We run spraying crews and hire out machines for rice and other crops on small, wet fields where tractors sink. We need an unmanned crop-spraying helicopter, flown by a pilot at the field's edge, 120 a year.

1. It carries 24 L (24 kg) of spray and can empty it in flight within 15 minutes.
2. It stays in the air for at least 30 minutes on one filling or charge.
3. The main rotor is no more than 3.5 m across, for take-off from farm tracks.
4. Folded for the van, with its tanks on, it is no longer than 3.2 m and no wider than 1.1 m.
5. Dry, with empty tanks, it weighs no more than 80 kg, so that two people can lift it.
6. The outer nozzles are at least 1.1 m apart.
7. It works from 0 to 45 °C in dew, mud and spray chemicals.
8. The crew refills or removes the spray load by hand, without tools, while the drive stays on and the rotors stand still.
9. If the drive fails in the air, the rotor must keep turning freely for a forced landing.
10. Its electrics are 12 V, and it starts without ground equipment.
11. It answers our 72 MHz transmitters and helps the pilot to keep it steady in gusts.
12. Fully loaded, it survives a landing at twice its weight.
13. The maker is a light engineering works. It lays up no fibre laminates and cannot cut bevel gears.

## Design

## Hovering at 45 °C

The specified dry mass is 72 kg. I size for 110 kg at take-off, which covers 24 kg of spray, 4 kg of fuel and a craft of up to 82 kg.

- Thrust: 110 × 9.81 = 1,080 N on a disc of 7.6 m².
- Ideal power: 1,080 × √(1,080 / (2 × 1.11 × 7.6)) = 8.6 kW. At an efficiency of 0.6, that is 14.4 kW.
- The tail rotor adds about 2 kW, gears and generator under 1 kW: 17 kW in all.
- The engine gives 33 N m × 628 rad/s = 20.7 kW, or about 18.8 kW in hot air. The margin is some 10%.

## Choices that set the layout

| Taken | Weighed | Why it loses |
|---|---|---|
| Petrol engine | Battery motor | 17 kW for 30 min is 8.5 kWh: 42 kg of cells at 0.2 kWh/kg, half the mass limit |
| Opposed twin, 390 cc | Single cylinder | Nothing opposes its piston; in the twin only a couple remains, from bores 30 mm apart |
| 3.115 m rotor | 2.6 m | The main rotor alone takes 17.3 kW; with the rest, more than the engine gives in hot air |
| | 3.5 m | Moves the tail rotor 190 mm aft and leaves 0.1 m of the van length |
| Shaft to the tail | Long belt | Must stay tight while the tail flexes; slack costs yaw control |
| Two 12 L tanks beside the mast | One 24 L tank underneath | 24 kg to lift at once, in the room of muffler and pumps |

The engine sits 277 mm ahead of the mast, battery and fuel about 200 mm behind it. The spray tanks are centred only 35 mm behind it, so trim hardly shifts fore and aft as they empty.

## From 6,000 rpm to two rotors

A spur pair 18:36 and a bevel pair 15:54 give 7.2:1, so the main rotor turns at 833 rpm. The tail's 30:18 pair gives 5,000 rpm. Both bevel pairs are bought.

A centrifugal clutch lets the engine idle with the rotors still. Behind it, a 138 N m freewheel lets them overrun a dead engine.

In hover the tail rotor pushes sideways with 165 N m / 1.833 m = 90 N. The mast leans 2.5° to the right, which returns 1,080 × sin 2.5° = 47 N of it, so the body hangs closer to level.

The tail shaft is a 17 × 1.5 mm steel tube. Unsupported over 1.58 m it would whirl near 1,100 rpm, below its running speed of 3,000. Two hangers cut the longest span to about 0.62 m and raise that to about 7,000 rpm.

## A rotor head that steadies itself

Two blades teeter on one pin. A stabilizer bar with paddles rides above them, and mixing levers add its motion to the swashplate's. This damps gusts even if a sensor fails. An attitude sensor and a satellite receiver assist the flight controller.

Each blade weighs about 1.4 kg, centred near 0.83 m: 1.4 × 0.83 × 87² = 8.8 kN of pull. A thrust bearing in each holder takes it.

Without fibre laminates, the blades are routed from laminated spruce. Only 28 mm of wood lies inboard of the drag bolt's centre: 8,800 / (2 × 28 × 25) = 6 MPa at best, close to spruce's shear strength along the grain. Two bonded 2 mm plates of 7075 therefore lead the pull into the bolt's bush. The blades fold on these bolts.

| Axis | Needs | Has |
|---|---|---|
| Main rotor | 165 N m in hot hover | 33 × 7.2 = 238 N m, or about 215 N m in hot air, less some 30 N m for tail and generator |
| Blade pitch | about 3 N m a blade / 50 mm arm = 60 N | three servos of 400 N |
| Tail pitch | about 45 N at the slider | 1.5 N m / 14 mm = 107 N |
| Starting | about 58 N m over compression | about 69 N m at stall |

The needs in the last three rows are estimates, still to be tested.

## A frame for hard landings

A folded tray holds three upright bulkheads, which a deck ties together. The gear case stands on the middle one, the engine on the front one. The rear one carries the tail and is 15 mm thick instead of 12, because the tail bends it across its thickness.

In a level landing at twice the weight, centred under the mast, the front legs take 300/471 of the load: about 690 N each. The lever from the leg beam's end to the runner is about 265 mm, so the moment is 183 N m. A 30 × 10 mm bar (500 mm³) would then see 366 MPa, and on one runner alone twice that, and bend. The legs are therefore 13 mm thick (845 mm³): they see 217 MPa on both runners and 433 MPa on one. That calls for 7075-T6, which yields near 500 MPa.

## What 120 a year allows

| Pieces | Material | Process and what it asks |
|---|---|---|
| Tray, tank and pump brackets | 5052 sheet | laser-cut, folded; 2 mm inner bend radius |
| Bulkheads, deck | 6061 plate | laser-cut; threads drilled in a jig |
| Engine and gear castings | A356 | investment cast; joint faces and bearing seats machined |
| Crank, shafts, gears | alloy and case-hardening steels | turned, hobbed; case-hardening steels hardened after cutting; journals ground |
| Rotor hub, yoke, blade holders, swashplate | 7075 | turned or milled |
| Tail shells | 5052, 1 mm | laser-cut, corners rolled, bonded |
| Side covers | ASA sheet | formed, then routed |
| Fin halves, radiator cover, control case | ASA, PC-ABS | injection moulded with draft |
| Tanks | HDPE | rotationally moulded, 3 mm wall |
| Antenna and servo saddles, guards, boom joints, tank caps | PA12 | powder printed, no tooling |

Bearings, servos, pumps, radiator, generator, starter, sensors, engine controller, radio receiver and hose fittings are bought. The control board is our own.

## Spray, wires and hoses

Each tank feeds its own 2 L/min gear pump. Three flat-fan tips pass 1 L/min each at 3 bar. The left pump also feeds the centre tip, which has its own valve. The booms fold aft by hand.

A spray cap that only snapped on over a bead could come off and splash the crew with spray. Each cap therefore has four lugs, which an eighth of a turn draws under the tank's rim, and is made of PA12, as TPU would let the lugs bend.

A regulator joins generator and battery and feeds a control box on rubber mounts. The main switch cuts every rail, and with it the engine. Looms are tied along the frame, and the exhaust is wrapped where it passes covers and guards.

## Building and servicing it

The frame and landing gear come first, then the control units and the first looms. Engine and transmission are joined on the bench and lowered in as one unit. The head, tail, remaining wiring, covers, sprayer and blades follow.

The clutch drum is pressed on while its housing is still off the gear case, so that the shaft's end can stand on an anvil. Pushrods and the liners' press seats have lead-ins of 0.4 mm, as square edges could start askew. In the field, a spray tank comes off with one wing screw and a self-closing coupling. With the spray tanks off, the side covers come off after seven rubber latches.

## Check against the brief

1. **Spray load:** met, two 12 L tanks. Emptying is met at rated flow, 12 minutes for the right tank and 6 for the left, but for about 0.01 L in each. On a flat floor about 0.3 L would stay below each outlet's rim, so the outlet sits 12 mm lower, in a well moulded into the floor. With the centre tip open the craft can become 6 kg heavier on the right, and the pilot must trim it or shut that tip.
2. **Endurance:** to be tested. The tank holds about 5 L of petrol, but its outlet sits 30 mm above the underside and leaves about 0.9 L below it. The other 4.1 L (3.0 kg) at 6 kg/h is 30 minutes, with nothing in reserve, so the outlet needs a pick-up that reaches down to the floor.
3. **Rotor:** met, 3.115 m.
4. **Folded size:** met, about 2.9 × 0.96 m.
5. **Mass:** counted as missed. The specified 72 kg would meet it, but the pieces add up to an estimated 80.7 kg. Wooden blades and metal tail shells are part of the reason. The starter battery is a lithium one of about 1 kg, charged within its limits by the regulator, as a lead one would weigh 2 kg. The last 0.7 kg, and what the brake adds, must come out of bulkheads, deck and castings, whose strength has to be worked out again.
6. **Nozzles:** met, about 1.28 m apart.
7. **Climate:** to be tested, above all cooling in a hot hover, as the radiator has no fan.
8. **Refilling:** counted as missed. The spray load is refilled and removed by hand without tools, but the rotors stand still only as long as the engine idles below about 2,700 rpm, where the clutch begins to grip. There is no rotor brake, so the crew must wait for the rotors to run down. A brake on the layshaft, which the pilot can set only on the ground and once the rotors have slowed, must stop and hold them, and while it is set the engine controller must cut the ignition before the clutch can grip. Its torque and mass have to be worked out, and its heat too, as it sits under the front edge of the fuel tank.
9. **Drive failure:** the freewheel provides for it; the landing itself is to be tested.
10. **12 V and starting:** 12 V met; starting to be tested, as the torque margin is under 20%.
11. **Radio and steadiness:** 72 MHz receiver fitted; steadiness to be tested.
12. **Hard landing:** to be tested. A front leg is calculated at 217 MPa when both runners land together, and on one runner alone at 433 MPa, not far below its yield.
13. **Maker's limits:** met, with blades of spruce, tail shells of sheet metal and both bevel pairs bought.

Another weak spot: the feeding of the large castings is to be proved on the first pour.

You will not yet find the brake, the fuel pick-up or the weight savings in bulkheads, deck and castings in the model that follows. We will not release it until all three are in, it weighs 80 kg or less and it has passed the tests still open above.

design.py (build123d, millimetres) builds the pieces and their assembly, and ends with product, the parts list, where each made piece names the folder of its shop programs. Its other words: bodies: what moves as one, the first standing still; joins: how the copies of a body hold; joints: a tree, each at 0 in the pose drawn; after: joints that move first; flexible: thin and springy; stops: copies that meet at the end of a range; loops: pins that close a linkage; couples: gears, screws, belts and cables; followers: pushed along until they touch; springs: their two ends; cables: drawn only; order: each copy with the way it comes from, and how far; show: about six seconds of the product at work; along: threaded on before the wire is fixed; bends: pressed aside as the other moves; edge: stands at a table's edge; in_place: wound, tied or threaded where it sits; yearly: how many are made in a year; spec: the ratings, loads, sizes and flows of such a product; drives: what moves each axis; tools: tool points with their payload; balances: it walks, flies, swims or balances; harnesses: wires and cables with their ends, holds and runs, cut to length; tolerances: datums, sizes and fits that matter, by piece. Part 1 of 10:

FILE: design.py
"""Unmanned crop-spraying helicopter: a 390 cc opposed twin, a two-blade Bell-Hiller rotor, a shaft-driven tail and two 12 L tanks."""

import functools
import itertools
import math

from build123d import *


def both_sides(points):
    """Half an outline, completed by its mirror image across x = 0."""
    return [*points, *((-x, y) for x, y in points[::-1])]


# Axes of the craft: nose toward -y, its left side toward +x
SHAFT_Z = 588  # layshaft, tail shaft and tail rotor hub
MAST_LEAN = 2.5
TAIL_Y = 1833
ROTOR_D, TAIL_ROTOR_D = 3115, 550
ROTOR_AZIMUTH, TAIL_AZIMUTH = 35, -30
ENGINE_Y = -277
SPUR_MODULE, SPUR_PINION_TEETH, SPUR_WHEEL_TEETH = 2, 18, 36
CRANK_DROP = SPUR_MODULE * (SPUR_PINION_TEETH + SPUR_WHEEL_TEETH) / 2
RAIL_X, RAIL_Z, RAIL_D = 168, 415, 20
SPACER_L = 15.5

# Standard parts
PITCH = {3: 0.5, 4: 0.7, 5: 0.8, 6: 1, 8: 1.25, 10: 1.5, 12: 1.75}  # ISO 261 coarse
CAP_HEAD = {3: (5.5, 2.5), 4: (7, 3), 5: (8.5, 4), 6: (10, 5), 8: (13, 6), 10: (16, 8)}  # ISO 4762: head, key
BUTTON_HEAD = {4: (7.6, 2.2, 2.5), 5: (9.5, 2.75, 3), 6: (10.5, 3.3, 4)}  # ISO 7380: head, height, key
LOCK_NUT = {4: (7, 3.2, 5), 5: (8, 4.7, 6.2), 6: (10, 5.2, 7), 8: (13, 6.8, 9.2), 10: (16, 8.4, 11.4)}  # flats, hexagon, height
KEY_W, KEY_L, KEY_SUNK = 6, 18, 3.5  # DIN 6885 A
SPLINE_MODULE, SPLINE_PLAY, SPLINE_RELIEF, SPLINE_PILOT = 0.5, 0.03, 7, 9.5  # involute splines; behind the relief a plain pilot centres the hub
PLUGS = {"M8": (11, 11), "XT60": (15.5, 8.2), "MR60": (19, 8), "Superseal 2": (14, 13), "Superseal 4": (26, 13), "Deutsch 12": (33.5, 16), "Deutsch 15": (42.5, 16), "JST PA 4": (10, 5)}
CABLE_DS = {"2x0.25": 2.7, "2x0.34": 3, "2x0.5": 3.4, "3x0.34": 3.2, "7x0.34": 4.2, "4x0.25 screened": 3.6, "4x0.75 screened": 5}
TIE_MOUNT_H, SHIM_T = 4.5, 0.5
LEAD_IN = 0.4
EDGE_BREAK, THIN_EDGE_BREAK = 0.3, 0.2  # on cut edges that a hand meets
DRAFT = 1  # degrees, of injection mouldings
WALL_FILLET, RIB_FILLET = 1.5, 0.8  # inside corners of 3 mm mouldings
PRESS = 0.03  # interference of pressed steel pieces
K5 = 0.01  # oversize of a bearing seat on a shaft
RUN = 0.05  # play of running and sliding fits

# Directions, and the turns that point a piece's z axis along them
X, Y, Z = Vector(1, 0, 0), Vector(0, 1, 0), Vector(0, 0, 1)
UP, DOWN = Rot(0, 0, 0), Rot(180, 0, 0)
FORE, AFT = Rot(90, 0, 0), Rot(-90, 0, 0)
PORT, STBD = Rot(0, 90, 0), Rot(0, -90, 0)
HALF_TURN = Rot(0, 0, 180)
STANDING = (Align.CENTER, Align.CENTER, Align.MIN)
HANGING = (Align.CENTER, Align.CENTER, Align.MAX)


def seat_at(at, normal, along):
    """The place of a tie mount on a face, and the way its cable runs."""
    return Plane(at, along, normal).location


# Frames of the sub-assemblies
CRAFT = Location()
MAST = Pos(0, 0, SHAFT_Z) * Rot(0, -MAST_LEAN, 0)
ENGINE = Pos((MAST * Pos(0, ENGINE_Y, -CRANK_DROP)).position)
TAIL = Pos(0, TAIL_Y, SHAFT_Z)

# Frame
LEG_YS, MID_Y, BULKHEAD_T = (-171, 300), 30, 12
BULKHEAD_YS = (LEG_YS[0], MID_Y, LEG_YS[1])
TRAY_T, TRAY_X, FLOOR_Z, TRAY_TOP, TRAY_YS = 2, 110, 337, 398, (-190, 566)  # inside of the tray
TRAY_SECTION = both_sides([(-TRAY_X - TRAY_T / 2, TRAY_TOP), (-TRAY_X - TRAY_T / 2, FLOOR_Z - TRAY_T / 2)])
TRAY_LOW, TRAY_SCREW_ZS = 356, (368, 388)
DECK_Z, DECK_T, DECK_X = 439, 4, 126
DECK_TOP = DECK_Z + DECK_T
DECK_SCREW_XS = dict(zip(BULKHEAD_YS, (30, 30, 102)))
REAR_BULKHEAD_T, REAR_FOOT_X, OUTER_DECK_SCREW_X = 15, 92, 116  # the rear bulkhead carries the tail: thicker toward the nose, on a flared foot, with two deck screws a side
REAR_FACE_Y = BULKHEAD_T / 2 - REAR_BULKHEAD_T  # its front face, from its line of screws
RAIL_YS = (-256, 318)
ENGINE_FOOT_X, ENGINE_FOOT_Z, CASE_FOOT_X, CASE_BOTTOM = 85, -69, 97, -34
TAIL_BOLTS = both_sides([(55, 497), (57, 580), (25, 622)])  # (x, z)
SHELF_T, SHELF_X, SHELF_Z, SHELF_YS = 2, 100, 623, (118, 286)
SHELF_SECTION = [(-SHELF_X - 22, DECK_TOP + SHELF_T / 2), (-SHELF_X, DECK_TOP + SHELF_T / 2), (-SHELF_X, SHELF_Z - SHELF_T / 2), (-45, SHELF_Z - SHELF_T / 2)]
SHELF_SCREWS = (SHELF_X + 13, (138, 266))
GUARD_SIDE = [(-392, 427), (-214, 427), (-214, 403), (-256, 403), (-224, 256), (-298, 256)]  # (y, z)
GUARD_WINDOW = [(-350, 402), (-281, 402), (-254, 280), (-284, 280)]
GUARD_T, GUARD_BOLT_YS = 10, (-244, -226)
SPRAYER_Y, STAY_Y, PUMP_BRACKET_SCREWS = 35, 116, (95, 70)
TANK_FLOOR, BUTTRESS_X, BUTTRESS_HALF = 312, RAIL_X + 8, 10  # the middle bulkhead reaches down to brace each tank's seat
DAMPER_X, DAMPER_YS = 70, (372, 532)
REGULATOR_Y, REGULATOR_Z, REGULATOR_HOLES = -62, 366, 38
BATTERY_Y, BATTERY = 203, (113, 70, 105)
IMU_Y, IMU_HOLES, IMU_MOUNT_H, ECU_Y, ECU_HOLES = 82, (36, 16), 8, -70, (62, 0)
FUEL_PUMP_AT, FUEL_PUMP_HOLES = (-88, 82), 22

WINDOW_X, WINDOW_ZS = 88, (365, 421)  # in the bulkheads
FRAME_TIES = {
    "middle servos": seat_at((-28, MID_Y, WINDOW_ZS[0]), Z, Y),
    "middle sensors": seat_at((10, MID_Y, WINDOW_ZS[1]), -Z, Y),
    "middle supply": seat_at((125, MID_Y, TRAY_TOP + 4), -Z, Y),
    "front generator": seat_at((136, LEG_YS[0] + BULKHEAD_T / 2, 424), Y, Z),
    "side battery": seat_at((TRAY_X + TRAY_T, 66, 352), X, Y),
    "floor supply": seat_at((-52, 230, FLOOR_Z), Z, Y - X),
    "floor sprayer": seat_at((22, 232, FLOOR_Z), Z, Y + X / 2),
    "deck supply": seat_at((92, 150, DECK_Z), -Z, Y - X),
    "deck servos": seat_at((-32, 180, DECK_Z), -Z, Y),
    "deck left": seat_at((119, -150, DECK_TOP), Z, Y),
    "deck right": seat_at((-119, -150, DECK_TOP), Z, Y),
    "deck fuel": seat_at((-86, -8, DECK_TOP), Z, Y + X),
    "deck sensor": seat_at((80, 131, DECK_TOP), Z, X - 0.8 * Y),
    "side starter": seat_at((TRAY_X + TRAY_T, -182, 356), X, -Y),
}

# Landing gear
LEG_W, LEG_T, LEG_Z, LEG_R, LEG_SPLAY, LEG_BOLT_XS = 30, 13, 298.5, 213, 6, (35, 90)
LEG_BENDS = ((15, 0, LEG_Z), (1, 0, 0), (0, 0, -1), [("FEED", 120), ("BEND", 90 - LEG_SPLAY, LEG_R), ("FEED", 107)])
RUNNER_D, RUNNER_H, RUNNER_R = 20, 120, 40
RUNNER_CORNERS = [(0, -147, RUNNER_H), (0, -345, RUNNER_H), (0, -276, 0), (0, 468, 0), (0, 412, RUNNER_H), (0, 276, RUNNER_H)]
SADDLE_SCREWS, SHOE_SCREW = 21, 36
WHEEL_D, WHEEL_AT, WHEEL_PLATE_T = 88, (-373, 52), 3
WHEEL_PLATE_BOLTS = [(-276 - 69 * z / RUNNER_H, z) for z in (29, 51)]

# Engine
BORE, STROKE, ROD_L, BANK_Y = 66, 57, 96, 15
THROW, CRANKPIN_D, JOURNAL_D, NOSE_D, WEB_D, WEB_T = STROKE / 2, 22, 25, 20, 94, 14
CRANKPIN_PRESS, BIG_END_D = 0.08, 28.1  # each pressed crankpin holds 390 N m; needle cage 22 x 28
WEB_Y = 2 * BANK_Y - WEB_T / 2  # inner face of the outer webs
WEB_CHEEK = 20  # the outer webs are cut back to this beside the pin, so that their full halves balance the rotating couple
MAIN_BEARING_Y, CASE_END, CASE_DECK, SUMP_Z = 38, 64, 62, -125
CAM_MODULE, CRANK_GEAR_TEETH, CAM_GEAR_TEETH, TIMING_GEAR_YS, BACKLASH = 2, 23, 46, (67, 77), 0.1
CAM_Z = CAM_MODULE * (CRANK_GEAR_TEETH + CAM_GEAR_TEETH) / 2
CAM_BASE_R, CAM_NOSE_R, VALVE_LIFT, CAM_HALF_OPEN, CAM_SEAT_D, CAM_BEARING_Y, CAM_PIN_Y = 14, 3, 6, 55, 16, 55, 81
CAM_RAMP, CAM_RAMP_OFFSET = 20, 1.6  # the ramps take up 0.1 of lash and seat the valve at 0.17 m/s
LOBES = [(2 * BANK_Y, 180 - CAM_HALF_OPEN), (0, 180 + CAM_HALF_OPEN), (-2 * BANK_Y, 180 - CAM_HALF_OPEN)]  # right inlet, both exhausts, left inlet: place and angle; the left cylinder fires
PISTON_PIN_D, PISTON_PIN_L, PISTON_CROWN, PISTON_SKIRT, RING_ZS = 16, 54, 22, 16, (13.5, 17)
PISTON_PLAY = (0.14, 0.2, 0.4, 0.5)  # cold, at the skirt's foot and top, the ring lands and the top land, which run at 130, 170, 220 and 280 C
RING_ROOT_D, RING_T, OIL_RING_Z, OIL_RING_T = BORE - 6, 1.5, 9.5, 2
ROD_T, SMALL_END_D, ROCKER_BORE = 15.6, 18, 10  # both eyes take a bronze bush
PIN_GROOVE, PIN_GROOVE_X = (16.8, 1.1), PISTON_PIN_L / 2 + 0.1  # DIN 472
BARREL_TOP, HEAD_FACE, HEAD_TOP, CHAMBER_ROOF, PORT_AT = 147, 147.5, 197.5, 153.5, 172.5  # from the crank
HEAD_HALF, HEAD_UP, HEAD_BOLTS, LINER_D, LINER_RIM_D, LINER_FOOT = 48, 90, 39, 74, 86, 55
GALLERY_RS, GALLERY_DEPTH, WATER_HOLE_R, WATER_RETURN_Y = (36.5, 42.5), 12, 39, 52  # coolant goes from the barrel's jacket round the head and back to the outlet
SEAT_RING, LASH_CAP_T, ROCKER_W, HEAD_WASHER_T = (27, 5), 2, 9.8, 1.6
INJECTOR_LUG = Pos(0, -15, 4)
PLUG_AT, PLUG_HEX, PLUG_WELL = (9, -24), 14, 21  # the plug's socket spanner is 19 across
INJECTOR_UP, INLET_LEAN, PORT_D = 14, 9, 20
FIRE_RING, HEAD_GASKET_T = (67.6, 72.8), 0.6  # the head bolts press 125 MPa on the copper ring; the soft gasket round it seals only water and oil
COLLET_ZS, COLLET_DS, COLLET_BEAD = (-4, 2), (7.5, 9), 0.75  # 1:4 cone, about the top of the spring
SPRING_TOP, VALVE_TIP, ROCKER_AT, POST_HALF, POST_TOP = 221, 227, 232, 10, 245
SPRING_WIRE, SPRING_D, SPRING_COILS, SPRING_FREE = 2.6, 20, 4, 33.5  # 160 N on the seat and 275 N at full lift, where the valve train needs 220 N at 6,000 rpm
SPRING_SEAT = HEAD_TOP - 2.5  # floor of the pocket that centres the spring
PIPE_D, FLANGE_T, FLANGE_BOLTS, FLANGE_TURN = 25, 5, 19, 35
FLANGE_GAP, INLET_GASKET_T = 0.5, 0.6  # the exhaust gasket is soft copper, and the inlet gasket rubber that is squeezed to the same gap
TIMING_FRONT, STATOR_FRONT, GENERATOR_YS, STATOR_BOLT_R = 92, 117, (96, 130), 25
FRONT_KEY_YS, CLUTCH_KEY_Y = (81, 113), 87
NOSE_TAPER, TAPER_DRAW, PULLER_R = 0.1, 1, 24  # the clutch hub sits on a 1:10 taper, with room to draw up at both ends, and has three threads for a puller
PLATE_T, PLATE_SINK, CARRIER_D, CARRIER_FLANGE = 10, 6.4, 60, (68, 3)
PLATE_BACK = CASE_END + PLATE_T
END_SCREWS = both_sides([(56, 60), (54, -24)])  # (x, z) in both ends of the crankcase
CASE_BOLTS = [(51, -50), (51, 122), (45, -117)]  # (y, z)
CASE_DOWEL = (51, 39)
PLATE_DOWELS = both_sides([(48, 18)])  # (x, z)
BELL_BOLTS, BELL_DOWELS = both_sides([(68, 14), (42, -56)]), [(66, -18), (-66, -18)]
STAY_SCREW_Y, STAY_SCREW_ZS = -78, (-6, 22)
CLUTCH_YS, DRUM_BORE, SHOE_YS, SHOE_R, SHOE_APEX, GARTER_R, GARTER_D = (75, 99), 100, (81.1, 98.9), 47, 6.6, 38.5, 8
CLUTCH_PLATE, CLUTCH_BOSS_R, SPOKE_R, SPOKE_W, SPOKE_ROOT = (88, SHOE_YS[0] - 0.1), 17, 33, 10, 8.5
PLENUM_Z, PLENUM_D, PLENUM_YS = 160, 44, (-26, 40)
MUFFLER_D, MUFFLER_L, MUFFLER_Z, MUFFLER_END_T = 112, 270, -232, 1.5
HEADER_ZS, TAILPIPE_Z = {1: -249, -1: -204}, -256
BAFFLE_XS = (40, -30)  # each header blows into an end chamber, and the tailpipe leaves the middle one
WRAP_T, WRAP_ZS = 3, (-160, -60)  # exhaust wrap beside covers, rails and guards
STARTER_MODULE, STARTER_TEETH, RING_GEAR_TEETH, RING_GEAR_SEAT, RING_GEAR_T = 1.5, 9, 78, 104, 8  # with the starter's own 5 : 1, 43 : 1 and 69 N m at stall
STARTER_DROP = STARTER_MODULE * (STARTER_TEETH + RING_GEAR_TEETH) / 2
STARTER_SCREWS, STARTER_FLANGE_T, STARTER_BOSS_L = both_sides([(40, -88)]), 8, 21  # (x, z)
OIL_PUMP_SCREWS, OIL_PUMP_FOOT, OIL_PAD = (22.5, 78), 5, 4

SUMP_DRAIN, OIL_FILLER = Pos(25, 0, SUMP_Z) * DOWN, Pos(0, -76, CAM_Z + CASE_DECK - 4)
CRANK_FRONT, CRANK_REAR = ENGINE * FORE, ENGINE * AFT
CAMSHAFT = ENGINE * Pos(0, 0, CAM_Z) * FORE
CAM_GEAR_TURN = Rot(0, 0, -90 / CAM_GEAR_TEETH)
OIL_PICK_UP, OIL_RETURN, OIL_GLASS = (Pos(CASE_DECK, y, z) * PORT for y, z in ((38, -100), (-30, -92), (8, -78)))  # in the sump's sides
OIL_WAY = Pos(33, -CASE_END, 30) * FORE  # from the timing chest to the sump
CAM_JET = Pos(36, BANK_Y, 104) * PORT
ROCKER_JET, ROCKER_DRAIN = Pos(0, CAM_Z + 14 + OIL_PAD, 225) * AFT, Pos(-BANK_Y, -14 - OIL_PAD, 212) * FORE * HALF_TURN
STARTER_STUDS = [Pos(0, y, -STARTER_DROP - 35) * DOWN * Rot(0, 0, -40) for y in (-162, -144)]  # plus, minus; the leads leave along x
BANK = {1: ENGINE, -1: ENGINE * HALF_TURN}
BORE_AXIS = Pos(0, BANK_Y, 0) * Plane.YZ.location  # z out along the bore, y up
STATOR_SOCKETS = [Pos(16, z, TIMING_FRONT + 11) * PORT for z in (72, 90)]  # phases, crank sensor
INJECTOR_SOCKET, COIL_SOCKET = Pos(0, 20, 14) * AFT, Pos(19, 0, 50) * PORT
HEAD_SENSOR, HEAD_SENSOR_SOCKET = Pos(-HEAD_HALF, 20, 168) * STBD, Pos(0, 0, 24)  # in a blind hole over the water gallery
ENGINE_TIES = {
    "case rear": seat_at((50, 53, CAM_Z + CASE_DECK), Z, Y),
    "case front": seat_at((50, -53, CAM_Z + CASE_DECK), Z, Y),
    "case left": seat_at((CASE_DECK, 53, 104), X, Y),
    "case right": seat_at((-CASE_DECK, 53, 104), -X, Y),
    "timing cover": seat_at((CASE_DECK, STAY_SCREW_Y + 6, 94), X, Y + Z / 2),
    "sump": seat_at((CASE_DECK, -12, -112), X, -Y),
}
CYLINDER = {side: bank * BORE_AXIS for side, bank in BANK.items()}

# Transmission
BEVEL_MODULE, PINION_TEETH, CROWN_TEETH, BEVEL_FACE = 3, 15, 54, 20  # a gear maker's lapped pair: the shop has no bevel generator
CASE_R, CASE_TOP, CASE_FRONT, CASE_REAR, REGISTER_D, LID_BOLT_R, LID_TOP = 93, 56, -102, 104, 175, 95, 62
SPUR_YS, SPUR_WALL_YS = (-124, -104), (-146, -128)
SPUR_OUTLINE = both_sides([(34, -90), (56, -24), (56, CASE_TOP)])
SPUR_BOLTS, SPUR_DOWELS = both_sides([(44, 44), (49, 0)]), both_sides([(48, 22)])
SPUR_BACK_BOLTS, SPUR_FLANGE_Y = both_sides([(25, -80)]), -78  # the clutch drum covers these two places, so their bolts go in from behind
SPUR_HUB_Y = -121.5
INPUT_CORE_D = 31  # cast hole for the input shaft's bearing and seal
FREEWHEEL_DS, FREEWHEEL_YS = (30, 62), (-163.5, -147.5)  # CSK30, 138 N m: the clutch slips first
BELL_FRONT, BELL_BACK = ENGINE_Y + PLATE_BACK, -138
PINION_YS, REAR_BEARING_Y, CAP_BOLT_R = (-87, -60), 92, 23.5
COUPLING_Y, COUPLING_L, COUPLING_T, COUPLING_BOLT_R, COUPLING_PIN, TAIL_SHAFT_D = 138, 32, 8, 21, 13, 17
MAST_D, CROWN_ZS, MAST_BEARING_ZS, TOWER_TOP, MAST_TOP, MAST_BOLT_Z = 25, (26, 46), (46, 165), 188, 392, 366
SERVO_R, SERVO_FOOT = 65, 29

GEAR_DRAIN = Pos(0, -40, CASE_BOTTOM) * DOWN
LAYSHAFT = MAST * AFT
INPUT = MAST * Pos(0, 0, -CRANK_DROP) * AFT
ROTOR = MAST * Rot(0, 0, ROTOR_AZIMUTH)
COUPLING = {1: LAYSHAFT * Pos(0, 0, COUPLING_Y + COUPLING_T / 2) * Rot(0, 0, 90), -1: LAYSHAFT * Pos(0, 0, COUPLING_Y - COUPLING_T / 2) * DOWN}

# Linkage: M4 rod ends, and levers that turn on 5 mm shoulder screws
BALL_D, BALL_HALF, ROD_END_L, ROD_END_THREAD, LEVER_T, GAP, EYE_LINK_L = 10, 6, 24, 10, 8, 0.1, 52
PIVOT_L = LEVER_T + 2 * GAP

# Rotor head, in heights over the layshaft; x runs along the blades
SWASH_Z, SWASH_BALL_Z, SWASH_ARM_R, SERVO_TOP, SERVO_TRAVEL = 260, 277, SERVO_R - BALL_HALF, 181, (-13, 21)
SWASH_GROOVE, SWASH_GROOVE_AT = (48.8, 1.6), Pos(0, 0, SWASH_Z - 3.5) * DOWN  # snap ring SW 50
SERVO_PIN_Z, WASHOUT_Z = SWASH_Z - EYE_LINK_L, SWASH_BALL_Z + EYE_LINK_L
HUB_X, HUB_Y, HUB_ZS, GUIDE_PIN_X, FORK_X = 23, 20, (354, 478), 18, 15
WASHOUT_ARM, MIXER_ARMS, PITCH_BALL_AT, SEESAW_BALL_Y = 44, (-24, 30), (-17, -41), 62
WASHOUT_LINK_Y = HUB_Y - LEVER_T / 2
BLADE_Z, TEETER_Z, SEESAW_Z, PRECONE = 394, 412, 462, 3
YOKE_X, YOKE_Y, YOKE_WINDOW, YOKE_ZS, SPINDLE_BOLT_R, PITCH_ARM_Y = 75, 30, 38, (378, 424), 58, 50
HOLDER_D, HOLDER_RS, HOLDER_BEARING_RS, HOLDER_FLAT, ARM_SCREW_RS, FORK_ROOT, DRAG_BOLT_R = 45, (88, 240), (88, 136), 20, (111, 129), 182, 221
SPINDLE_DS, HOLDER_BORES, NEEDLE_L, THRUST_R, THRUST_T = (20, 15), (28, 23), 16, 155.5, 9  # needle bearings NK20/16 and NK15/16, thrust bearing 51102
GRIP_FLOAT, PITCH_ARM_FOOT = 0.3, 12  # the retaining washers are tightened on the spindles' ends and leave the holders this end float
TEETER_D, TEETER_BORE, TEETER_FLANGE, TEETER_GROOVE, FIT_BOLT_D = 12, 14, 1, (11.5, 1.1), 9
TAPE_T = 0.4
ROOT_T, ROOT_PLATE_T, ROOT_BOND = 25, 2, 0.15
SEESAW_HALF, BAR_D, BAR_HALF, PADDLE_ROOT, PADDLE_BOLT_R, BALL_POST_L = 75, 10, 480, 408, 422, 32
BLADE_WEIGHT, BLADE_WEIGHT_AT = (590, 8, 6), (1180, -24, 1)  # let into the underside behind the leading edge
# Aerofoil stations: radius, leading edge ahead of the pitch axis, chord, thickness, angle
BLADE_ROWS = [(193, 21, 48, 60, 0), (284, 32, 72, 44, 0), (330, 33, 104, 24, 0), (420, 36, 182, 22, 8), (740, 36, 182, 19, 8), (870, 36, 136, 17, 7.5), (1490, 36, 130, 14, 5), (1535, 26, 120, 12, 5), (ROTOR_D / 2 - 3.5, 4, 98, 7, 5)]
PADDLE_ROWS = [(444, 12, 34, 16, 0), (466, 30, 104, 16, 0), (622, 30, 104, 15, 0), (640, 14, 84, 6, 0)]

ARMS = {"A": ROTOR, "B": ROTOR * HALF_TURN}
CONED = Pos(0, 0, BLADE_Z) * Rot(0, -PRECONE, 0)
SPAN = CONED * PORT  # z out along the blade
SERVOS = dict(zip(("front", "left", "right"), (MAST * Rot(0, 0, -90 + 120 * k) for k in range(3))))

# Pivots and ball seats: each lies on the face that carries it, z pointing away from that face
SERVO_PIVOT = Pos(SERVO_R, LEVER_T / 2 + GAP, SERVO_PIN_Z) * FORE
SERVO_SOCKET = Pos(SERVO_R + 22, 0, SERVO_TOP - 19) * PORT
SWASH_SEAT = Pos(SWASH_ARM_R, 0, SWASH_Z) * PORT
WASHOUT_PIVOT = Pos(0, -HUB_Y, WASHOUT_Z) * FORE
WASHOUT_LINK_PIVOT = Pos(WASHOUT_ARM, -HUB_Y - GAP, WASHOUT_Z) * AFT
DRIVE_SEAT = Pos(WASHOUT_ARM, BALL_HALF - WASHOUT_LINK_Y, SWASH_BALL_Z) * FORE
MIXER_PIVOT = CONED * Pos(0, -PITCH_ARM_Y, 0) * FORE
CONTROL_ARM = Pos(0, -SEESAW_HALF - GAP, SEESAW_Z) * FORE
LINKS = {
    "servo": (SERVO_PIVOT, SWASH_SEAT),
    "pitch": (Pos(*PITCH_BALL_AT, SWASH_BALL_Z) * FORE, MIXER_PIVOT * Pos(MIXER_ARMS[0], 0, LEVER_T + GAP)),
    "mixer": (MIXER_PIVOT * Pos(MIXER_ARMS[1], 0, LEVER_T + GAP), Pos(FORK_X - GAP, -SEESAW_BALL_Y, SEESAW_Z) * PORT),
    "stabilizer": (WASHOUT_PIVOT * Pos(-WASHOUT_ARM, 0, LEVER_T + GAP), CONTROL_ARM * Pos(-WASHOUT_ARM, 0, 1 - BALL_POST_L) * DOWN),
}

TAIL_WALL, TAIL_CORNER, TAIL_YS = 1, 14, (LEG_YS[1] + BULKHEAD_T / 2, 1785)
TAIL_SEAM, STRIP_W, STRIP_T, STRIP_YS = 16, 20, 1.5, (TAIL_YS[0] + 2, 1670)  # the seam lies this far over the chine
TAIL_ROOT = [(60, 473), (74, 494), (74, 604), (34, 644)]  # (x, z) of keel, chine, shoulder and back
TAIL_END = [(28, 545), (38, 560), (38, 617), (21, 634)]
GLUE_GAP, ROOT_RING_T, HANGER_YS, PLUG_YS, PLUG_SCREW_ZS = 0.1, 14, (760, 1260), (1769, 1803), (585, 603)
ROOT_SCREW_ZS, PLUG_INSET, HANGER_SLEEVE = (528, 559, 590), 4, (28, 14)
HANGER_EYES = {y: (13, y, z) for y, z in zip(HANGER_YS, (513, 538))}  # for the tail loom
TAIL_TIES = {"tail root": seat_at((0, TAIL_YS[0] + ROOT_RING_T / 2, 487), Z, Y)}
TAIL_SHAFT_YS = (COUPLING_Y + COUPLING_T / 2 + 1, 1726)
SLIDING_SPLINE_D, SLIDING_SLEEVE_HALF, TAIL_FLOAT = 14, 26, 5  # the shaft's rear end slides this far either way on the gearbox's spline
GNSS_Y, GNSS_Z, RUDDER_SERVO_Y, RUDDER_SERVO_Z, HORN_R, RUDDER_ROD_D = 1020, 647, 1180, 496, 14, 8
TAIL_COVER_YS, FIN_TOP = (1590, 1968), 838
TAIL_COVER_SIDE = [(1590, 626), (1730, 566), (1800, 566), (1800, 600), (1816, 619), (1850, 619), (1866, 600), (1866, 574), (1968, 596), (1968, FIN_TOP), (1590, FIN_TOP)]
FIN_RIVET, ANTENNA_SCREW_Z, ANTENNA_FOOT_T = (1675, 602), 594, 3
FIN_ROWS = [(628, 1620, 1930, 44), (690, 1745, 1925, 34), (FIN_TOP + 2, 1887, 1962, 16)]  # z, leading and trailing y, thickness
FIN_FOOT = TAIL_COVER_SIDE[1][1] + 3  # the lowest edge is square, for the gate
FIN_ROOT_R, FIN_EDGE_LEAN = 2, 4  # the open edges lean, so that the mould's halves shut on each other at that angle
WHIP_L, WHIP_WAYS = 510, ((-0.02, 0.12, 1), (-0.012, -0.83, -0.56))

# Tail gearbox and rotor, about the crossing of their shafts
TAIL_MODULE, TAIL_WHEEL_TEETH, TAIL_PINION_TEETH, TAIL_FACE = 1.5, 30, 18, 8
BOX_X, BOX_YS, BOX_Z, BOX_BORES, BOX_BOLTS, BOX_CAP_BOLT_R = 34, (-30, 28), 29, (48, 36), (24, 22.5), 23
WHEEL_PIN, PINION_PIN = 23.5, 29
TAIL_PLANE, SLIDER_Z, SLIDER_TRAVEL, GUIDE_R = 130, 56, 5, 23
PITCH_RING_GROOVE, PITCH_RING_GROOVE_AT = (29.4, 1.3), Pos(0, 0, SLIDER_Z + 2) * DOWN  # circlip DIN 472 28 x 1.2
GRIP_D, GRIP_RS, GRIP_FLAT, GRIP_BALL_R, TAIL_BOLT_R, TAIL_ROOT_T, TAIL_BUSH = 26, (14, 78), 12, 24, 67, 8, (10.8, 12)
TAIL_PLATE_T = 1
TAIL_BLADE_ROWS = [(51, 13, 32, 20, 0), (90, 13, 36, 15, 0), (112, 14, 52, 7, 5), (266, 14, 50, 5.5, 5), (TAIL_ROTOR_D / 2 - 2, 8, 42, 3, 5)]
BRACKET_T, GUARD_FOOT_T, CRANK_ARM, RECEIVER_X = 6, 8, 35, 76
STONE_GUARD_SIDE = [(-6, -38), (36, -38), (134, -262), (150, -268), (152, -284), (118, -290), (92, -250), (90, -226), (72, -208), (70, -184), (52, -166)]  # (y, z)

TAIL_INPUT = TAIL * FORE
TAIL_AXLE = TAIL * STBD  # z out to the rotor, x up
TAIL_ROTOR = TAIL_AXLE * Rot(0, 0, TAIL_AZIMUTH)
TAIL_ARMS = {"A": TAIL_ROTOR, "B": TAIL_ROTOR * HALF_TURN}
TAIL_SPAN = Pos(0, 0, TAIL_PLANE) * PORT
GRIP_SEAT = Pos(GRIP_BALL_R, -GRIP_FLAT, TAIL_PLANE) * FORE
CROSSHEAD_PIVOT = Pos(GRIP_BALL_R - PIVOT_L / 2, -GRIP_FLAT - BALL_HALF, TAIL_PLANE - EYE_LINK_L) * PORT
BELLCRANK = Pos(-SLIDER_Z - 5.5, -CRANK_ARM, -BOX_Z - BRACKET_T) * DOWN
RUDDER_SERVO = Pos(-16, RUDDER_SERVO_Y, RUDDER_SERVO_Z) * STBD
GNSS_SOCKET, RUDDER_SOCKET, RECEIVER_SOCKET = Pos(0, 0, -4) * DOWN, Pos(0, -46, -24) * FORE, Pos(RECEIVER_X - 10, -16, -10) * FORE
LINKS["rudder"] = (RUDDER_SERVO * Pos(-HORN_R, 0, 7), TAIL * BELLCRANK * Pos(CRANK_ARM, 0, LEVER_T + GAP))

# Radiator and its cover, in the sloping plane of the nose
RADIATOR = Pos(0, -712, 606) * Rot(19.8, 0, 0)
CORE_X, CORE_YS, CORE_ZS, CORE_LUG_YS, CORE_LUG_Z, CORE_SCREW_X, CORE_SCREW_YS = 88, (25, 325), (-44, -14), (110, 260), -54, 78, (38, 282, 314)
STAY_T, STAY_UNIT_HOLES, WATER_PUMP_AT = 3, [(-524, 578), (-466, 560)], (-495, 569)  # (y, z)
VANE_XS, GRILLE_END, GRILLE_ZS, SCOOP_X = (-57, -19, 19, 57), CORE_SCREW_YS[1] + 17, (5, 8), CORE_X + 4
SCOOP_ROOT, SCOOP_LIP = (8, GRILLE_ZS[0]), (-49, 123)  # (y, z)
SCOOP_FILLET, SCOOP_CHEEK_T, VANE_T = 1, 3.6, 2.6
HOOD_ROWS = [(-426, 110, 706, 714), (-335, 98, 746, 774), (-274, 90, 768, 824), (-204, 78, 794, 834)]  # y, half width, floor, top

# Fuel tank but for its cap
FUEL_X, FUEL_YS, FUEL_TOP, FUEL_CORNER, FILLER_D, FILLER_TOP, FILLER_MOUTH, FUEL_STRAP_X = 120, (118, 286), 770, 20, 54, 812, 34, 62
FUEL_CAP_D, BAYONET_NOTCH, BAYONET_LUG = FILLER_D + 12, 7, 4.4
FUEL_OUTLET = Pos(-84, FUEL_YS[0], SHELF_Z + 30) * FORE
STRAP_W, STRAP_T = 20, 1.2

THROTTLE = ENGINE * Pos(0, PLENUM_YS[1], PLENUM_Z) * AFT
THROTTLE_SOCKET, FUEL_PUMP_SOCKET, WATER_PUMP_SOCKET = Pos(-66, 0, 24) * STBD, Rot(0, 0, 45) * Pos(0, -28, 24) * FORE, Pos(43, WATER_PUMP_AT[0] + 30, WATER_PUMP_AT[1] + 8) * AFT

UNIT_X, UNIT_YS, UNIT_ZS, UNIT_WALL, LID_T, DAMPER_H, UNIT_FLANGE = 92, (320, 552), (349, 416), 3, 2, 12, 10
BOARD_SIZE, BOARD_T, BOARD_HOLES = (170, 130), 1.6, ((-80, 0, 80), (22, 124))
BOARD = Pos(0, 360, 380)  # the middle of its front edge; the plugs lie ahead of it, inside the case
LID_GASKET_T, LID_GAP, CABLE_SEAL_T, ENTRY_Z = 1, 0.8, 5, 386
SOCKETS = {"J2": (-28, 10), "J3": (2, 12), "J5": (32, 8), "J4": (58, 6)}  # Micro-Fit 3.0: x and pins
ENTRIES = {"J1": (-58, 7), **{ref: (x, 8) for ref, (x, _) in SOCKETS.items()}}  # x and diameter of each loom in the cable seal
CABLE_SEAL = Pos(0, UNIT_YS[0] + UNIT_WALL, UNIT_ZS[1]) * Rot(DRAFT, 0, 0) * Pos(0, CABLE_SEAL_T / 2, ENTRY_Z - UNIT_ZS[1])
PANEL = {name: Pos(x, UNIT_YS[1], UNIT_ZS[1]) * Rot(-DRAFT, 0, 0) * Pos(0, 0, -34) * AFT for name, x in (("main switch", 45), ("start button", 0), ("warning lamp", -45))}
PANEL_HOLES, PANEL_DEPTH = (20, 12, 8), 18
IMU_SIZE, ECU_SIZE, TERMINAL_X = (56, 44, 34), (108, 92, 28), 46

# Sockets of the bought units
IMU, ECU, BATTERY_AT = Pos(0, IMU_Y, DECK_TOP + IMU_MOUNT_H), Pos(0, ECU_Y, DECK_TOP), Pos(0, BATTERY_Y, DECK_TOP)
IMU_SOCKETS = {"M8": [Pos(IMU_SIZE[0] / 2 + 2, 13, 24) * PORT]}
ECU_SOCKETS = {kind: [Plane((s * (ECU_SIZE[0] / 2 + 3), y, 17), Y, X * s).location] for kind, s, y in (("Deutsch 12", 1, -27), ("Deutsch 15", -1, -22))}
ECU_SOCKETS["Superseal 4"] = [Pos(0, 28, ECU_SIZE[2] + 2)]
REGULATOR_SOCKETS = {name: Pos(TRAY_X + 13, REGULATOR_Y + s * (REGULATOR_HOLES - 4), REGULATOR_Z + z) * (AFT if s > 0 else FORE)
                     for name, s, z in (("supply", 1, 21), ("phases", -1, 21), ("start", -1, -21))}
REGULATOR_STUDS = {name: [Pos(TRAY_X + 36, REGULATOR_Y + s * (REGULATOR_HOLES - 14), REGULATOR_Z + z) * PORT * Rot(0, 0, 90 * s) for z in (8, -8)] for name, s in (("battery", 1), ("starter", -1))}
TERMINALS = [Pos(x, 19, BATTERY[2] + 10) for x in (TERMINAL_X, -TERMINAL_X)]  # plus, minus

SKIN, SEAM, CREASE, NOSE_DRAFT = 2, 0.4, 12, 0.1
# Rows of the inner face: y, height of the ridge, then (x, z) of top edge, foot of the hump, shoulder, valley, cheek crease, chine and skirt; a third number shifts that point aft
SHELL_ROWS = [
    (-792, 579, (26, 577, 3), (44, 575, 4), (57, 572, 6), (66, 568, 7), (72, 562, 7), (62, 547, 6), (38, 542, 4)),
    (-768, 590, (52, 586), (74, 582), (90, 577), (98, 571), (104, 562), (88, 521), (56, 513)),
    (-735, 603, (76, 597), (96, 593), (110, 588), (116, 580), (121, 570), (100, 496), (74, 482)),
    (-690, 620, (96, 613), (108, 609), (122, 602), (129, 594), (137, 588), (116, 496), (90, 480)),
    (-566, 667, (110, 659), (123, 655), (143, 646), (151, 636), (196, 620), (172, 497), (138, 477)),
    (-470, 702, (118, 694), (132, 689), (158, 680), (166, 668), (242, 636), (216, 497), (170, 472)),
    (-385, 733, (118, 724), (136, 717), (170, 706), (176, 694), (276, 647), (249, 498), (186, 464)),
    (-285, 782, (104, 773), (137, 741), (176, 728), (181, 713), (294, 656), (266, 499), (186, 454)),
    (-195, 814, (90, 805), (136, 757), (177, 742), (182, 722), (295, 660, 35), (266, 500, -10), (184, 452, -15)),
    (-135, 826, (86, 815), (136, 764), (178, 748), (181, 724), (190, 650, 30), (180, 500, -20), (166, 450, -25)),
    (-40, 835, (86, 824), (135, 771), (178, 754), (181, 724), (184, 648), (174, 500), (164, 448)),
    (105, 838, (84, 825), (134, 772), (178, 754), (181, 720), (184, 644), (173, 505), (163, 448)),
    (180, 809, (76, 800), (130, 771), (172, 753), (180, 712), (183, 640), (174, 530), (162, 448)),
    (320, 788, (62, 781), (114, 767), (152, 755), (171, 700), (176, 634), (171, 566), (154, 450)),
    (480, 768, (48, 762), (88, 753), (120, 743), (146, 680), (158, 622), (156, 586), (130, 455)),
    (590, 748, (34, 743), (60, 734), (82, 718), (108, 668), (132, 616), (134, 590), (106, 460)),
    (645, 686, (30, 683), (53, 676), (71, 663), (93, 640), (114, 609), (117, 586), (96, 462)),
    (775, 651, (24, 649), (43, 643), (57, 633), (69, 617), (76, 598), (79, 578), (74, 466)),
]
SHELL_SIDE = [(-830, 490), (-740, 490), (-426, 482), (-260, 461), (277, 459), (578, 470), (762, 654), (762, 880), (-830, 880)]  # (y, z) of the trimmed edge
CHEEK_SLOT = [(-672, 582), (-645, 556), (-400, 616), (-392, 634)]
SIDE_VENT = [(-92, 698), (-72, 664), (-16, 680), (-10, 698)]
REAR_VENT = [(498, 494), (566, 494), (640, 582)]
LOUVRES = [((190, 741), (520, 729)), ((290, 724), (505, 714)), ((375, 707), (488, 699))]  # ends (y, z) of each slot
LOUVRE_W = 9
RELIEF = 3
CHEEK_RECESS = [(-704, 574), (-642, 520), (-340, 588), (-316, 638)], [(-668, 564), (-638, 538), (-354, 602), (-346, 616)]  # (y, z) of its rim and its floor
FLANK_PANEL = [(60, 486), (265, 555), (486, 590), (680, 600), (576, 486)], [(150, 500), (268, 541), (487, 575), (644, 583), (570, 500)]
COVER_RIVETS = [(150, 738), (548, 722), (462, 672), (-12, 660), (-54, 636), (-104, 738), (-59, 740)]  # (y, z)
NOSE_OPENING = [(94, -712), (112, -430), (82, -200)]  # (x, y)
MAST_OPENING_D, FILLER_Y, FILLER_OPENING_D = 164, 230, 70
LATCH_PEGS, LATCH_ROOF = 16, 0.11
NOSE_LATCH_ZS, RIDGE_LATCH_YS = (564, 518), (-125, 100, 300, 540, 720)
COVER_CLIPS = {"front": (-130, 181), "rear": (255, 171)}  # y, outer face

# Sprayer
TANK_X, TANK_TOP, TANK_WALL, TANK_MOUTH, TANK_OUTLET_Y = 320, 612, 3, 140, 54
TANK_OUTLET_Z, TANK_WELL_R = TANK_FLOOR - 12, 24  # the outlet sits in a well, its rim below the tank's floor
TANK_ROWS = [(TANK_FLOOR, 150, 196, 60), (TANK_FLOOR + 8, 186, 234, 74), (352, 232, 282, 88), (410, 250, 300, 90), (490, 250, 300, 90), (545, 226, 266, 94), (572, 186, 200, 88),
             (586, 176, 176, 87), (TANK_TOP - 12, 176, 176, 87), (TANK_TOP, 164, 164, 81)]  # z, width, length, corner
CAP_D, CAP_SKIRT, CAP_T, CAP_GASKET_T, CAP_DOME, CAP_GRIPS, CAP_VENT = 190, 24, 3, 3, 0.02, 18, 5
CAP_LUGS, CAP_LUG, CAP_NOTCH = 4, 8, 11  # bayonet of the spray caps
STAY_D, STAY_X, STAY_TOP, STAY_FOOT, SEAT_T = 13, 200, 690, (398, 228), 3
STAY_Z = TANK_FLOOR - SEAT_T - STAY_D / 2
STAY_HALF = [(STAY_FOOT[0], STAY_FOOT[1]), (STAY_FOOT[0] - 10, STAY_Z), (STAY_X, STAY_Z), (STAY_X, STAY_TOP)]
STAY_CORNERS = [*((x, -STAY_Y, z) for x, z in STAY_HALF), *((x, STAY_Y, z) for x, z in STAY_HALF[::-1])]
HOOK_T, HOOK_DROP, LUG_T, TANK_LOCK_Z, TANK_INSERT = 6, 4, 4, TANK_FLOOR + 14, (10, 10)  # each tank, with its seat and stay, hooks over the rail and lifts off
PUMP_BRACKET_T, PUMP_BRACKET_X, PUMP_BRACKET_HALF, PUMP_FLOOR, PUMP_X = 2, 82, 85, 243, 44
PUMP_BRACKET_SECTION = both_sides([(-TRAY_X + 2, FLOOR_Z - TRAY_T - PUMP_BRACKET_T / 2), (-PUMP_BRACKET_X, FLOOR_Z - TRAY_T - PUMP_BRACKET_T / 2), (-PUMP_BRACKET_X, PUMP_FLOOR + PUMP_BRACKET_T / 2)])
TUB_ROWS = [(172, 150, 176, 16), (PUMP_FLOOR, 178, 200, 16)]
BOOM_D, BOOM_Z, BOOM_KNEE, BOOM_RISE, BOOM_INNER, BOOM_OUTER, BOOM_CLAMP_X = 18, 262, 150, 7.5, 298, 180, 62
FORK_HALF, TONGUE_HALF, TONGUE_T, SOCKET_L = 13, 11.5, 10, 28
NOZZLE_DROP, NOZZLE_STUD, AIR_CHAMBER_AT, BARB_D, BARB_L = 72, 18, 52, 8, 16

SPRAYER = Pos(0, SPRAYER_Y, 0)
SPRAY_SIDE = {1: SPRAYER, -1: SPRAYER * HALF_TURN}
TANKS = {side: SPRAYER * Pos(side * TANK_X, 0, 0) for side in (1, -1)}
BOOM_SLOPE = Pos(BOOM_KNEE, 0, BOOM_Z) * Rot(0, -BOOM_RISE, 0)
BOOM_HINGE = {side: frame * BOOM_SLOPE * Pos(BOOM_INNER, 0, 0) * (UP if side > 0 else DOWN) for side, frame in SPRAY_SIDE.items()}  # x outward, y aft
BOOM_TIP = {side: frame * BOOM_SLOPE * Pos(BOOM_INNER + BOOM_OUTER, 0, 0) for side, frame in SPRAY_SIDE.items()}
AIR_CHAMBERS = {side: frame * BOOM_SLOPE * Pos(AIR_CHAMBER_AT, 0, 0) for side, frame in SPRAY_SIDE.items()}
PUMP_SOCKET, VALVE_SOCKET = Pos(0, 57, PUMP_FLOOR + 5), Pos(0, 40, PUMP_FLOOR + 5)
CENTRE_NOZZLE = SPRAYER * Pos(0, 62, PUMP_FLOOR)


# ---------------------------------------------------------------- features


def block(xs, ys, zs, radius=0, along=Axis.Z, mode=Mode.ADD):
    """A block between the given limits, its edges along one axis rounded."""
    (x0, x1), (y0, y1), (z0, z1) = sorted(xs), sorted(ys), sorted(zs)
    solid = Solid.make_box(x1 - x0, y1 - y0, z1 - z0, Plane((x0, y0, z0)))
    add(solid.fillet(radius, solid.edges().filter_by(along)) if radius else solid, mode=mode)


def pocket(xs, ys, zs, radius=0, along=Axis.Z):
    block(xs, ys, zs, radius, along, Mode.SUBTRACT)


def boss(places, d, height):
    """A round boss that stands on each place."""
    with Locations(places):
        Cylinder(d / 2, height, align=STANDING)


def drilled(places, d, depth):
    """A plain hole down from each place."""
    with Locations(places):
        Cylinder(d / 2, depth, align=HANGING, mode=Mode.SUBTRACT)


def seat(places, d, depth):
    """A fitting bore with a lead-in chamfer."""
    drilled(places, d, depth)
    with Locations(places):
        Cone(d / 2, d / 2 + LEAD_IN, LEAD_IN, align=HANGING, mode=Mode.SUBTRACT)


def tapped(places, d, depth, pitches=3):
    """A blind thread; its core hole goes so many pitches deeper."""
    drilled(places, d, depth)
    drilled(places, d - PITCH[d], depth + pitches * PITCH[d])


def turned(outside, inside=0, start=0, lead=LEAD_IN):
    """A round body on the z axis. outside and inside are steps (diameter, up to z) from start; inside may be one bore. The ends are chamfered."""
    def steps(rows, inward):
        levels = [start, *(z for _, z in rows)]
        line = [(d / 2, z) for (d, _), low, high in zip(rows, levels, levels[1:]) for z in (low, high)]
        (r0, z0), (r1, z1) = line[0], line[-1]
        first = [(r0 + inward * lead, z0), (r0, z0 + lead)] if r0 and lead else [line[0]]
        last = [(r1, z1 - lead), (r1 + inward * lead, z1)] if r1 and lead else [line[-1]]
        return first + line[1:-1] + last

    bore = inside if isinstance(inside, list) else [(inside, outside[-1][1])]
    outline = steps(outside, -1) + steps(bore, 1)[::-1]
    revolve(Face(Wire.make_polygon([(r, 0, z) for r, z in outline])), Axis.Z)

def outline(points, radius=0):
    """A polygon with rounded corners, as a face to add to a sketch."""
    twice_area = sum(a[0] * b[1] - a[1] * b[0] for a, b in zip(points, [*points[1:], points[0]]))
    face = Face(Wire.make_polygon(points if twice_area > 0 else points[::-1]))
    return face.fillet_2d(radius, face.vertices()) if radius else face


def ruled(sections):
    """A solid with straight flanks from each section to the next."""
    return Solid.make_loft([section.outer_wire() for section in sections], True)


def drafted(xs, ys, zs, radius, draft=DRAFT):
    """A block with rounded corners that narrows from the first level to the second."""
    def plan(z, inset):
        (x0, x1), (y0, y1) = ((low + inset, high - inset) for low, high in (xs, ys))
        return Pos(0, 0, z) * outline([(x0, y0), (x1, y0), (x1, y1), (x0, y1)], radius - inset)

    return ruled([plan(zs[0], 0), plan(zs[1], abs(zs[1] - zs[0]) * math.tan(math.radians(draft)))])


def cut_edges(sheet, thickness):
    """Where the narrow cut faces of a sheet piece meet its two sides."""
    edges = [edge for face in sheet.faces() if face.area < 0.6 * thickness * face.outer_wire().length for edge in face.edges()]
    return [edge for edge in edges if edges.count(edge) == 1 and edge.length > thickness + GAP]


def rounded_floor(tub, radius):
    """A tub with the edges of its floor rounded."""
    return tub.fillet(radius, tub.faces().sort_by(Axis.Z)[0].edges())


def across(y):
    """The sketch plane (x, z) at that station; it extrudes forward."""
    return Plane.XZ.offset(-y)


def circle_of(radius, count, first=0, z=0):
    """Places evenly round the z axis, their x axes pointing outward."""
    return [Rot(0, 0, first + k * 360 / count) * Pos(radius, 0, z) for k in range(count)]


def grid(xs, ys, zs, turn=UP):
    """Places at every combination of the given coordinates."""
    every = [v if isinstance(v, (tuple, list)) else [v] for v in (xs, ys, zs)]
    return [Pos(x, y, z) * turn for x, y, z in itertools.product(*every)]


def pair(value, middle=0):
    return middle - value, middle + value


def lifted(places, height):
    """The same places, moved along their own z axes."""
    return [place * Pos(0, 0, height) for place in places]


def within(frame, places):
    return [frame * place for place in places]


def key_place(shaft_d, z):
    """The floor of a keyseat on the +x side of a shaft that lies along z."""
    return Pos(shaft_d / 2 - KEY_SUNK, 0, z) * PORT


def keyseat(shaft_d, z):
    with BuildSketch(key_place(shaft_d, z), mode=Mode.PRIVATE) as slot:
        SlotOverall(KEY_L + 0.2, KEY_W)
    extrude(slot.sketch, KEY_W, mode=Mode.SUBTRACT)


def keyway_top(bore):
    return bore / 2 + KEY_W - KEY_SUNK + 0.3


def keyway(bore, zs):
    pocket((0, keyway_top(bore)), pair(KEY_W / 2), zs)


def bent_path(start, heading, toward, moves):
    """The centre line of a bent bar. moves: ("FEED", length), ("TURN", angle) or ("BEND", angle, radius)."""
    at, heading, toward, edges = Vector(start), Vector(heading).normalized(), Vector(toward).normalized(), []
    for word, value, *radius in moves:
        if word == "FEED":
            edges.append(Edge.make_line(at, at + heading * value))
        elif word == "TURN":
            toward = toward.rotate(Axis((0, 0, 0), heading), value)
        else:
            centre, spin = at + toward * radius[0], Axis((0, 0, 0), heading.cross(toward))
            edges.append(Edge.make_three_point_arc(*(centre + (at - centre).rotate(spin, value * f) for f in (0, 0.5, 1))))
            heading, toward = heading.rotate(spin, value), toward.rotate(spin, value)
        at = edges[-1] @ 1
    return Wire(edges)


def through_corners(points, radius):
    """Start, heading, side and moves of a bar that is bent round the given corners."""
    corners = [Vector(p) for p in points]
    ways = [(b - a).normalized() for a, b in zip(corners, corners[1:])]
    angles, spins = [a.get_angle(b) for a, b in zip(ways, ways[1:])], [a.cross(b).normalized() for a, b in zip(ways, ways[1:])]
    backs = [0, *(radius * math.tan(math.radians(a / 2)) for a in angles), 0]
    moves = []
    for k, way_on in enumerate(ways):
        moves.append(("FEED", (corners[k + 1] - corners[k]).length - backs[k] - backs[k + 1]))
        if k < len(angles):
            turn = math.degrees(math.atan2(spins[k - 1].cross(spins[k]).dot(way_on), spins[k - 1].dot(spins[k]))) if k else 0
            moves += [("TURN", turn)] * (abs(turn) > 1e-6) + [("BEND", angles[k], radius)]
    return corners[0], ways[0], spins[0].cross(ways[0]), moves


def rounded_inside(sketch, radius):
    """Fillets the inside corners of the sketch being built."""
    face = sketch.sketch.face()
    hollow = [v for v in face.vertices() if sum(face.is_inside(Vector(v) + p.position) for p in circle_of(0.2, 24, 7)) > 13]
    return face.fillet_2d(radius, hollow)


def bent_tube(d, wall, start, heading, toward, moves):
    """A round tube, or with no wall a rod, along a bent path."""
    with BuildPart() as tube:
        with BuildSketch(Plane(start, z_dir=heading)):
            Circle(d / 2)
            if wall:
                Circle(d / 2 - wall, mode=Mode.SUBTRACT)
        sweep(path=bent_path(start, heading, toward, moves))
    return tube.part


def folded(points, thickness, radius):
    """The section of a folded sheet whose middle runs through points, with that inner bend radius."""
    def side(shift):
        corners = [Vector(p) for p in points]
        ways = [(b - a).normalized() for a, b in zip(corners, corners[1:])]
        line = [corners[0] + Z.cross(ways[0]) * shift]
        edges = []
        for corner, before, after in zip(corners[1:], ways, ways[1:]):
            hand = math.copysign(1, before.cross(after).Z)
            n0, n1 = Z.cross(before) * hand, Z.cross(after) * hand
            centre = corner + (n0 + n1) * ((radius + thickness / 2) / (1 + n0.dot(n1)))
            arc = [centre - n * (radius + thickness / 2 - hand * shift) for n in (n0, (n0 + n1).normalized(), n1)]
            edges += [Edge.make_line(line[-1], arc[0]), Edge.make_three_point_arc(*arc)]
            line.append(arc[-1])
        end = corners[-1] + Z.cross(ways[-1]) * shift
        return [*edges, Edge.make_line(line[-1], end)], line[0], end

    (left, a, b), (right, c, d) = side(thickness / 2), side(-thickness / 2)
    return Face(Wire([*left, Edge.make_line(b, d), *right[::-1], Edge.make_line(c, a)]))


def tooth_flank(module, teeth, backlash, count=5):
    """One flank of a 20 degree involute tooth from root to tip, as (radius, half angle)."""
    pitch, pressure = module * teeth / 2, math.radians(20)
    base, root, tip = pitch * math.cos(pressure), pitch - 1.25 * module, pitch + module
    half = (math.pi * module / 2 - backlash) / (2 * pitch) + math.tan(pressure) - pressure
    radii = [max(base, root) + (tip - max(base, root)) * (k / (count - 1)) ** 1.5 for k in range(count)]
    flank = [(r, half - math.tan(math.acos(base / r)) + math.acos(base / r)) for r in radii]
    return [(root, half)] * (root < base) + flank


def spur_teeth(module, teeth, backlash, zs, count=5):
    """Cuts the gaps of a spur gear into its blank; a tooth stands on +x."""
    flank = tooth_flank(module, teeth, backlash, count)
    flank.append((flank[-1][0] + 1, flank[-1][1]))
    polar = [*flank, *((r, 2 * math.pi / teeth - a) for r, a in flank[::-1])]
    with BuildSketch(Plane.XY.offset(zs[0]), mode=Mode.PRIVATE) as gaps:
        with PolarLocations(0, teeth):
            add(outline([(r * math.cos(a), r * math.sin(a)) for r, a in polar]))
    extrude(gaps.sketch, zs[1] - zs[0], mode=Mode.SUBTRACT)


def spline_teeth(d):
    return round(d / SPLINE_MODULE) - 2


def spline(d, zs):
    """Cuts a spline into a shaft of that diameter, from its end at zs[0], and the relief in which the hob runs out."""
    spur_teeth(SPLINE_MODULE, spline_teeth(d), SPLINE_PLAY, sorted(zs), 4)
    with BuildSketch(Plane.XY.offset(zs[1]), mode=Mode.PRIVATE) as relief:
        Circle(d / 2 + 1)
        Circle(d / 2 - 2.3 * SPLINE_MODULE, mode=Mode.SUBTRACT)
    extrude(relief.sketch, math.copysign(SPLINE_RELIEF, zs[1] - zs[0]), mode=Mode.SUBTRACT)


def spline_bore(d, play=RUN):
    """The outline of the hole that fits a splined shaft."""
    teeth = spline_teeth(d)
    flank = [(r + play, a) for r, a in tooth_flank(SPLINE_MODULE, teeth, SPLINE_PLAY, 4)[-4:]]
    polar = [(r, 2 * math.pi * k / teeth + side * a) for k in range(teeth) for side in (-1, 1) for r, a in flank[::-side]]
    return [(r * math.cos(a), r * math.sin(a)) for r, a in polar]


def splined_hole(d, zs, play=RUN):
    extrude(Pos(0, 0, zs[0]) * outline(spline_bore(d, play)), zs[1] - zs[0], mode=Mode.SUBTRACT)


def bevel_gear(module, teeth, mate, width, back, phase):
    """A straight bevel gear with its apex at the origin, its body toward +z and a gap at phase. back: the rest of its section (r, z), from heel to toe."""
    cone, reach = math.atan2(teeth, mate), module * math.hypot(teeth, mate) / 2
    virtual, toe = teeth / math.cos(cone), 1 - width / reach

    def heel(height):
        return reach * math.sin(cone) + height * math.cos(cone), reach * math.cos(cone) - height * math.sin(cone)

    rim = [heel(-1.6 * module), heel(module)]
    section = [*((r * toe, z * toe) for r, z in rim), *rim[::-1], *back]
    revolve(Face(Wire.make_polygon([(r, 0, z) for r, z in section])), Axis.Z)
    flank = [(r - module * virtual / 2, math.pi / teeth - a / math.cos(cone)) for r, a in tooth_flank(module, virtual, 0.05 * module, 4)]
    flank[-1] = tuple(b + (b - a) * 0.35 for a, b in zip(*flank[-2:]))
    corners = [Vector(heel(h)[0] * math.cos(a), heel(h)[0] * math.sin(a), heel(h)[1]) for h, a in [*flank, *((h, -a) for h, a in flank[::-1])]]
    ray = Vector(math.sin(cone), 0, math.cos(cone))
    gap = Solid.make_loft([Wire.make_polygon([c * (reach * f / c.dot(ray)) for c in corners]) for f in (toe - 0.02, 1.02)], True)
    with PolarLocations(0, teeth, phase):
        add(gap, mode=Mode.SUBTRACT)
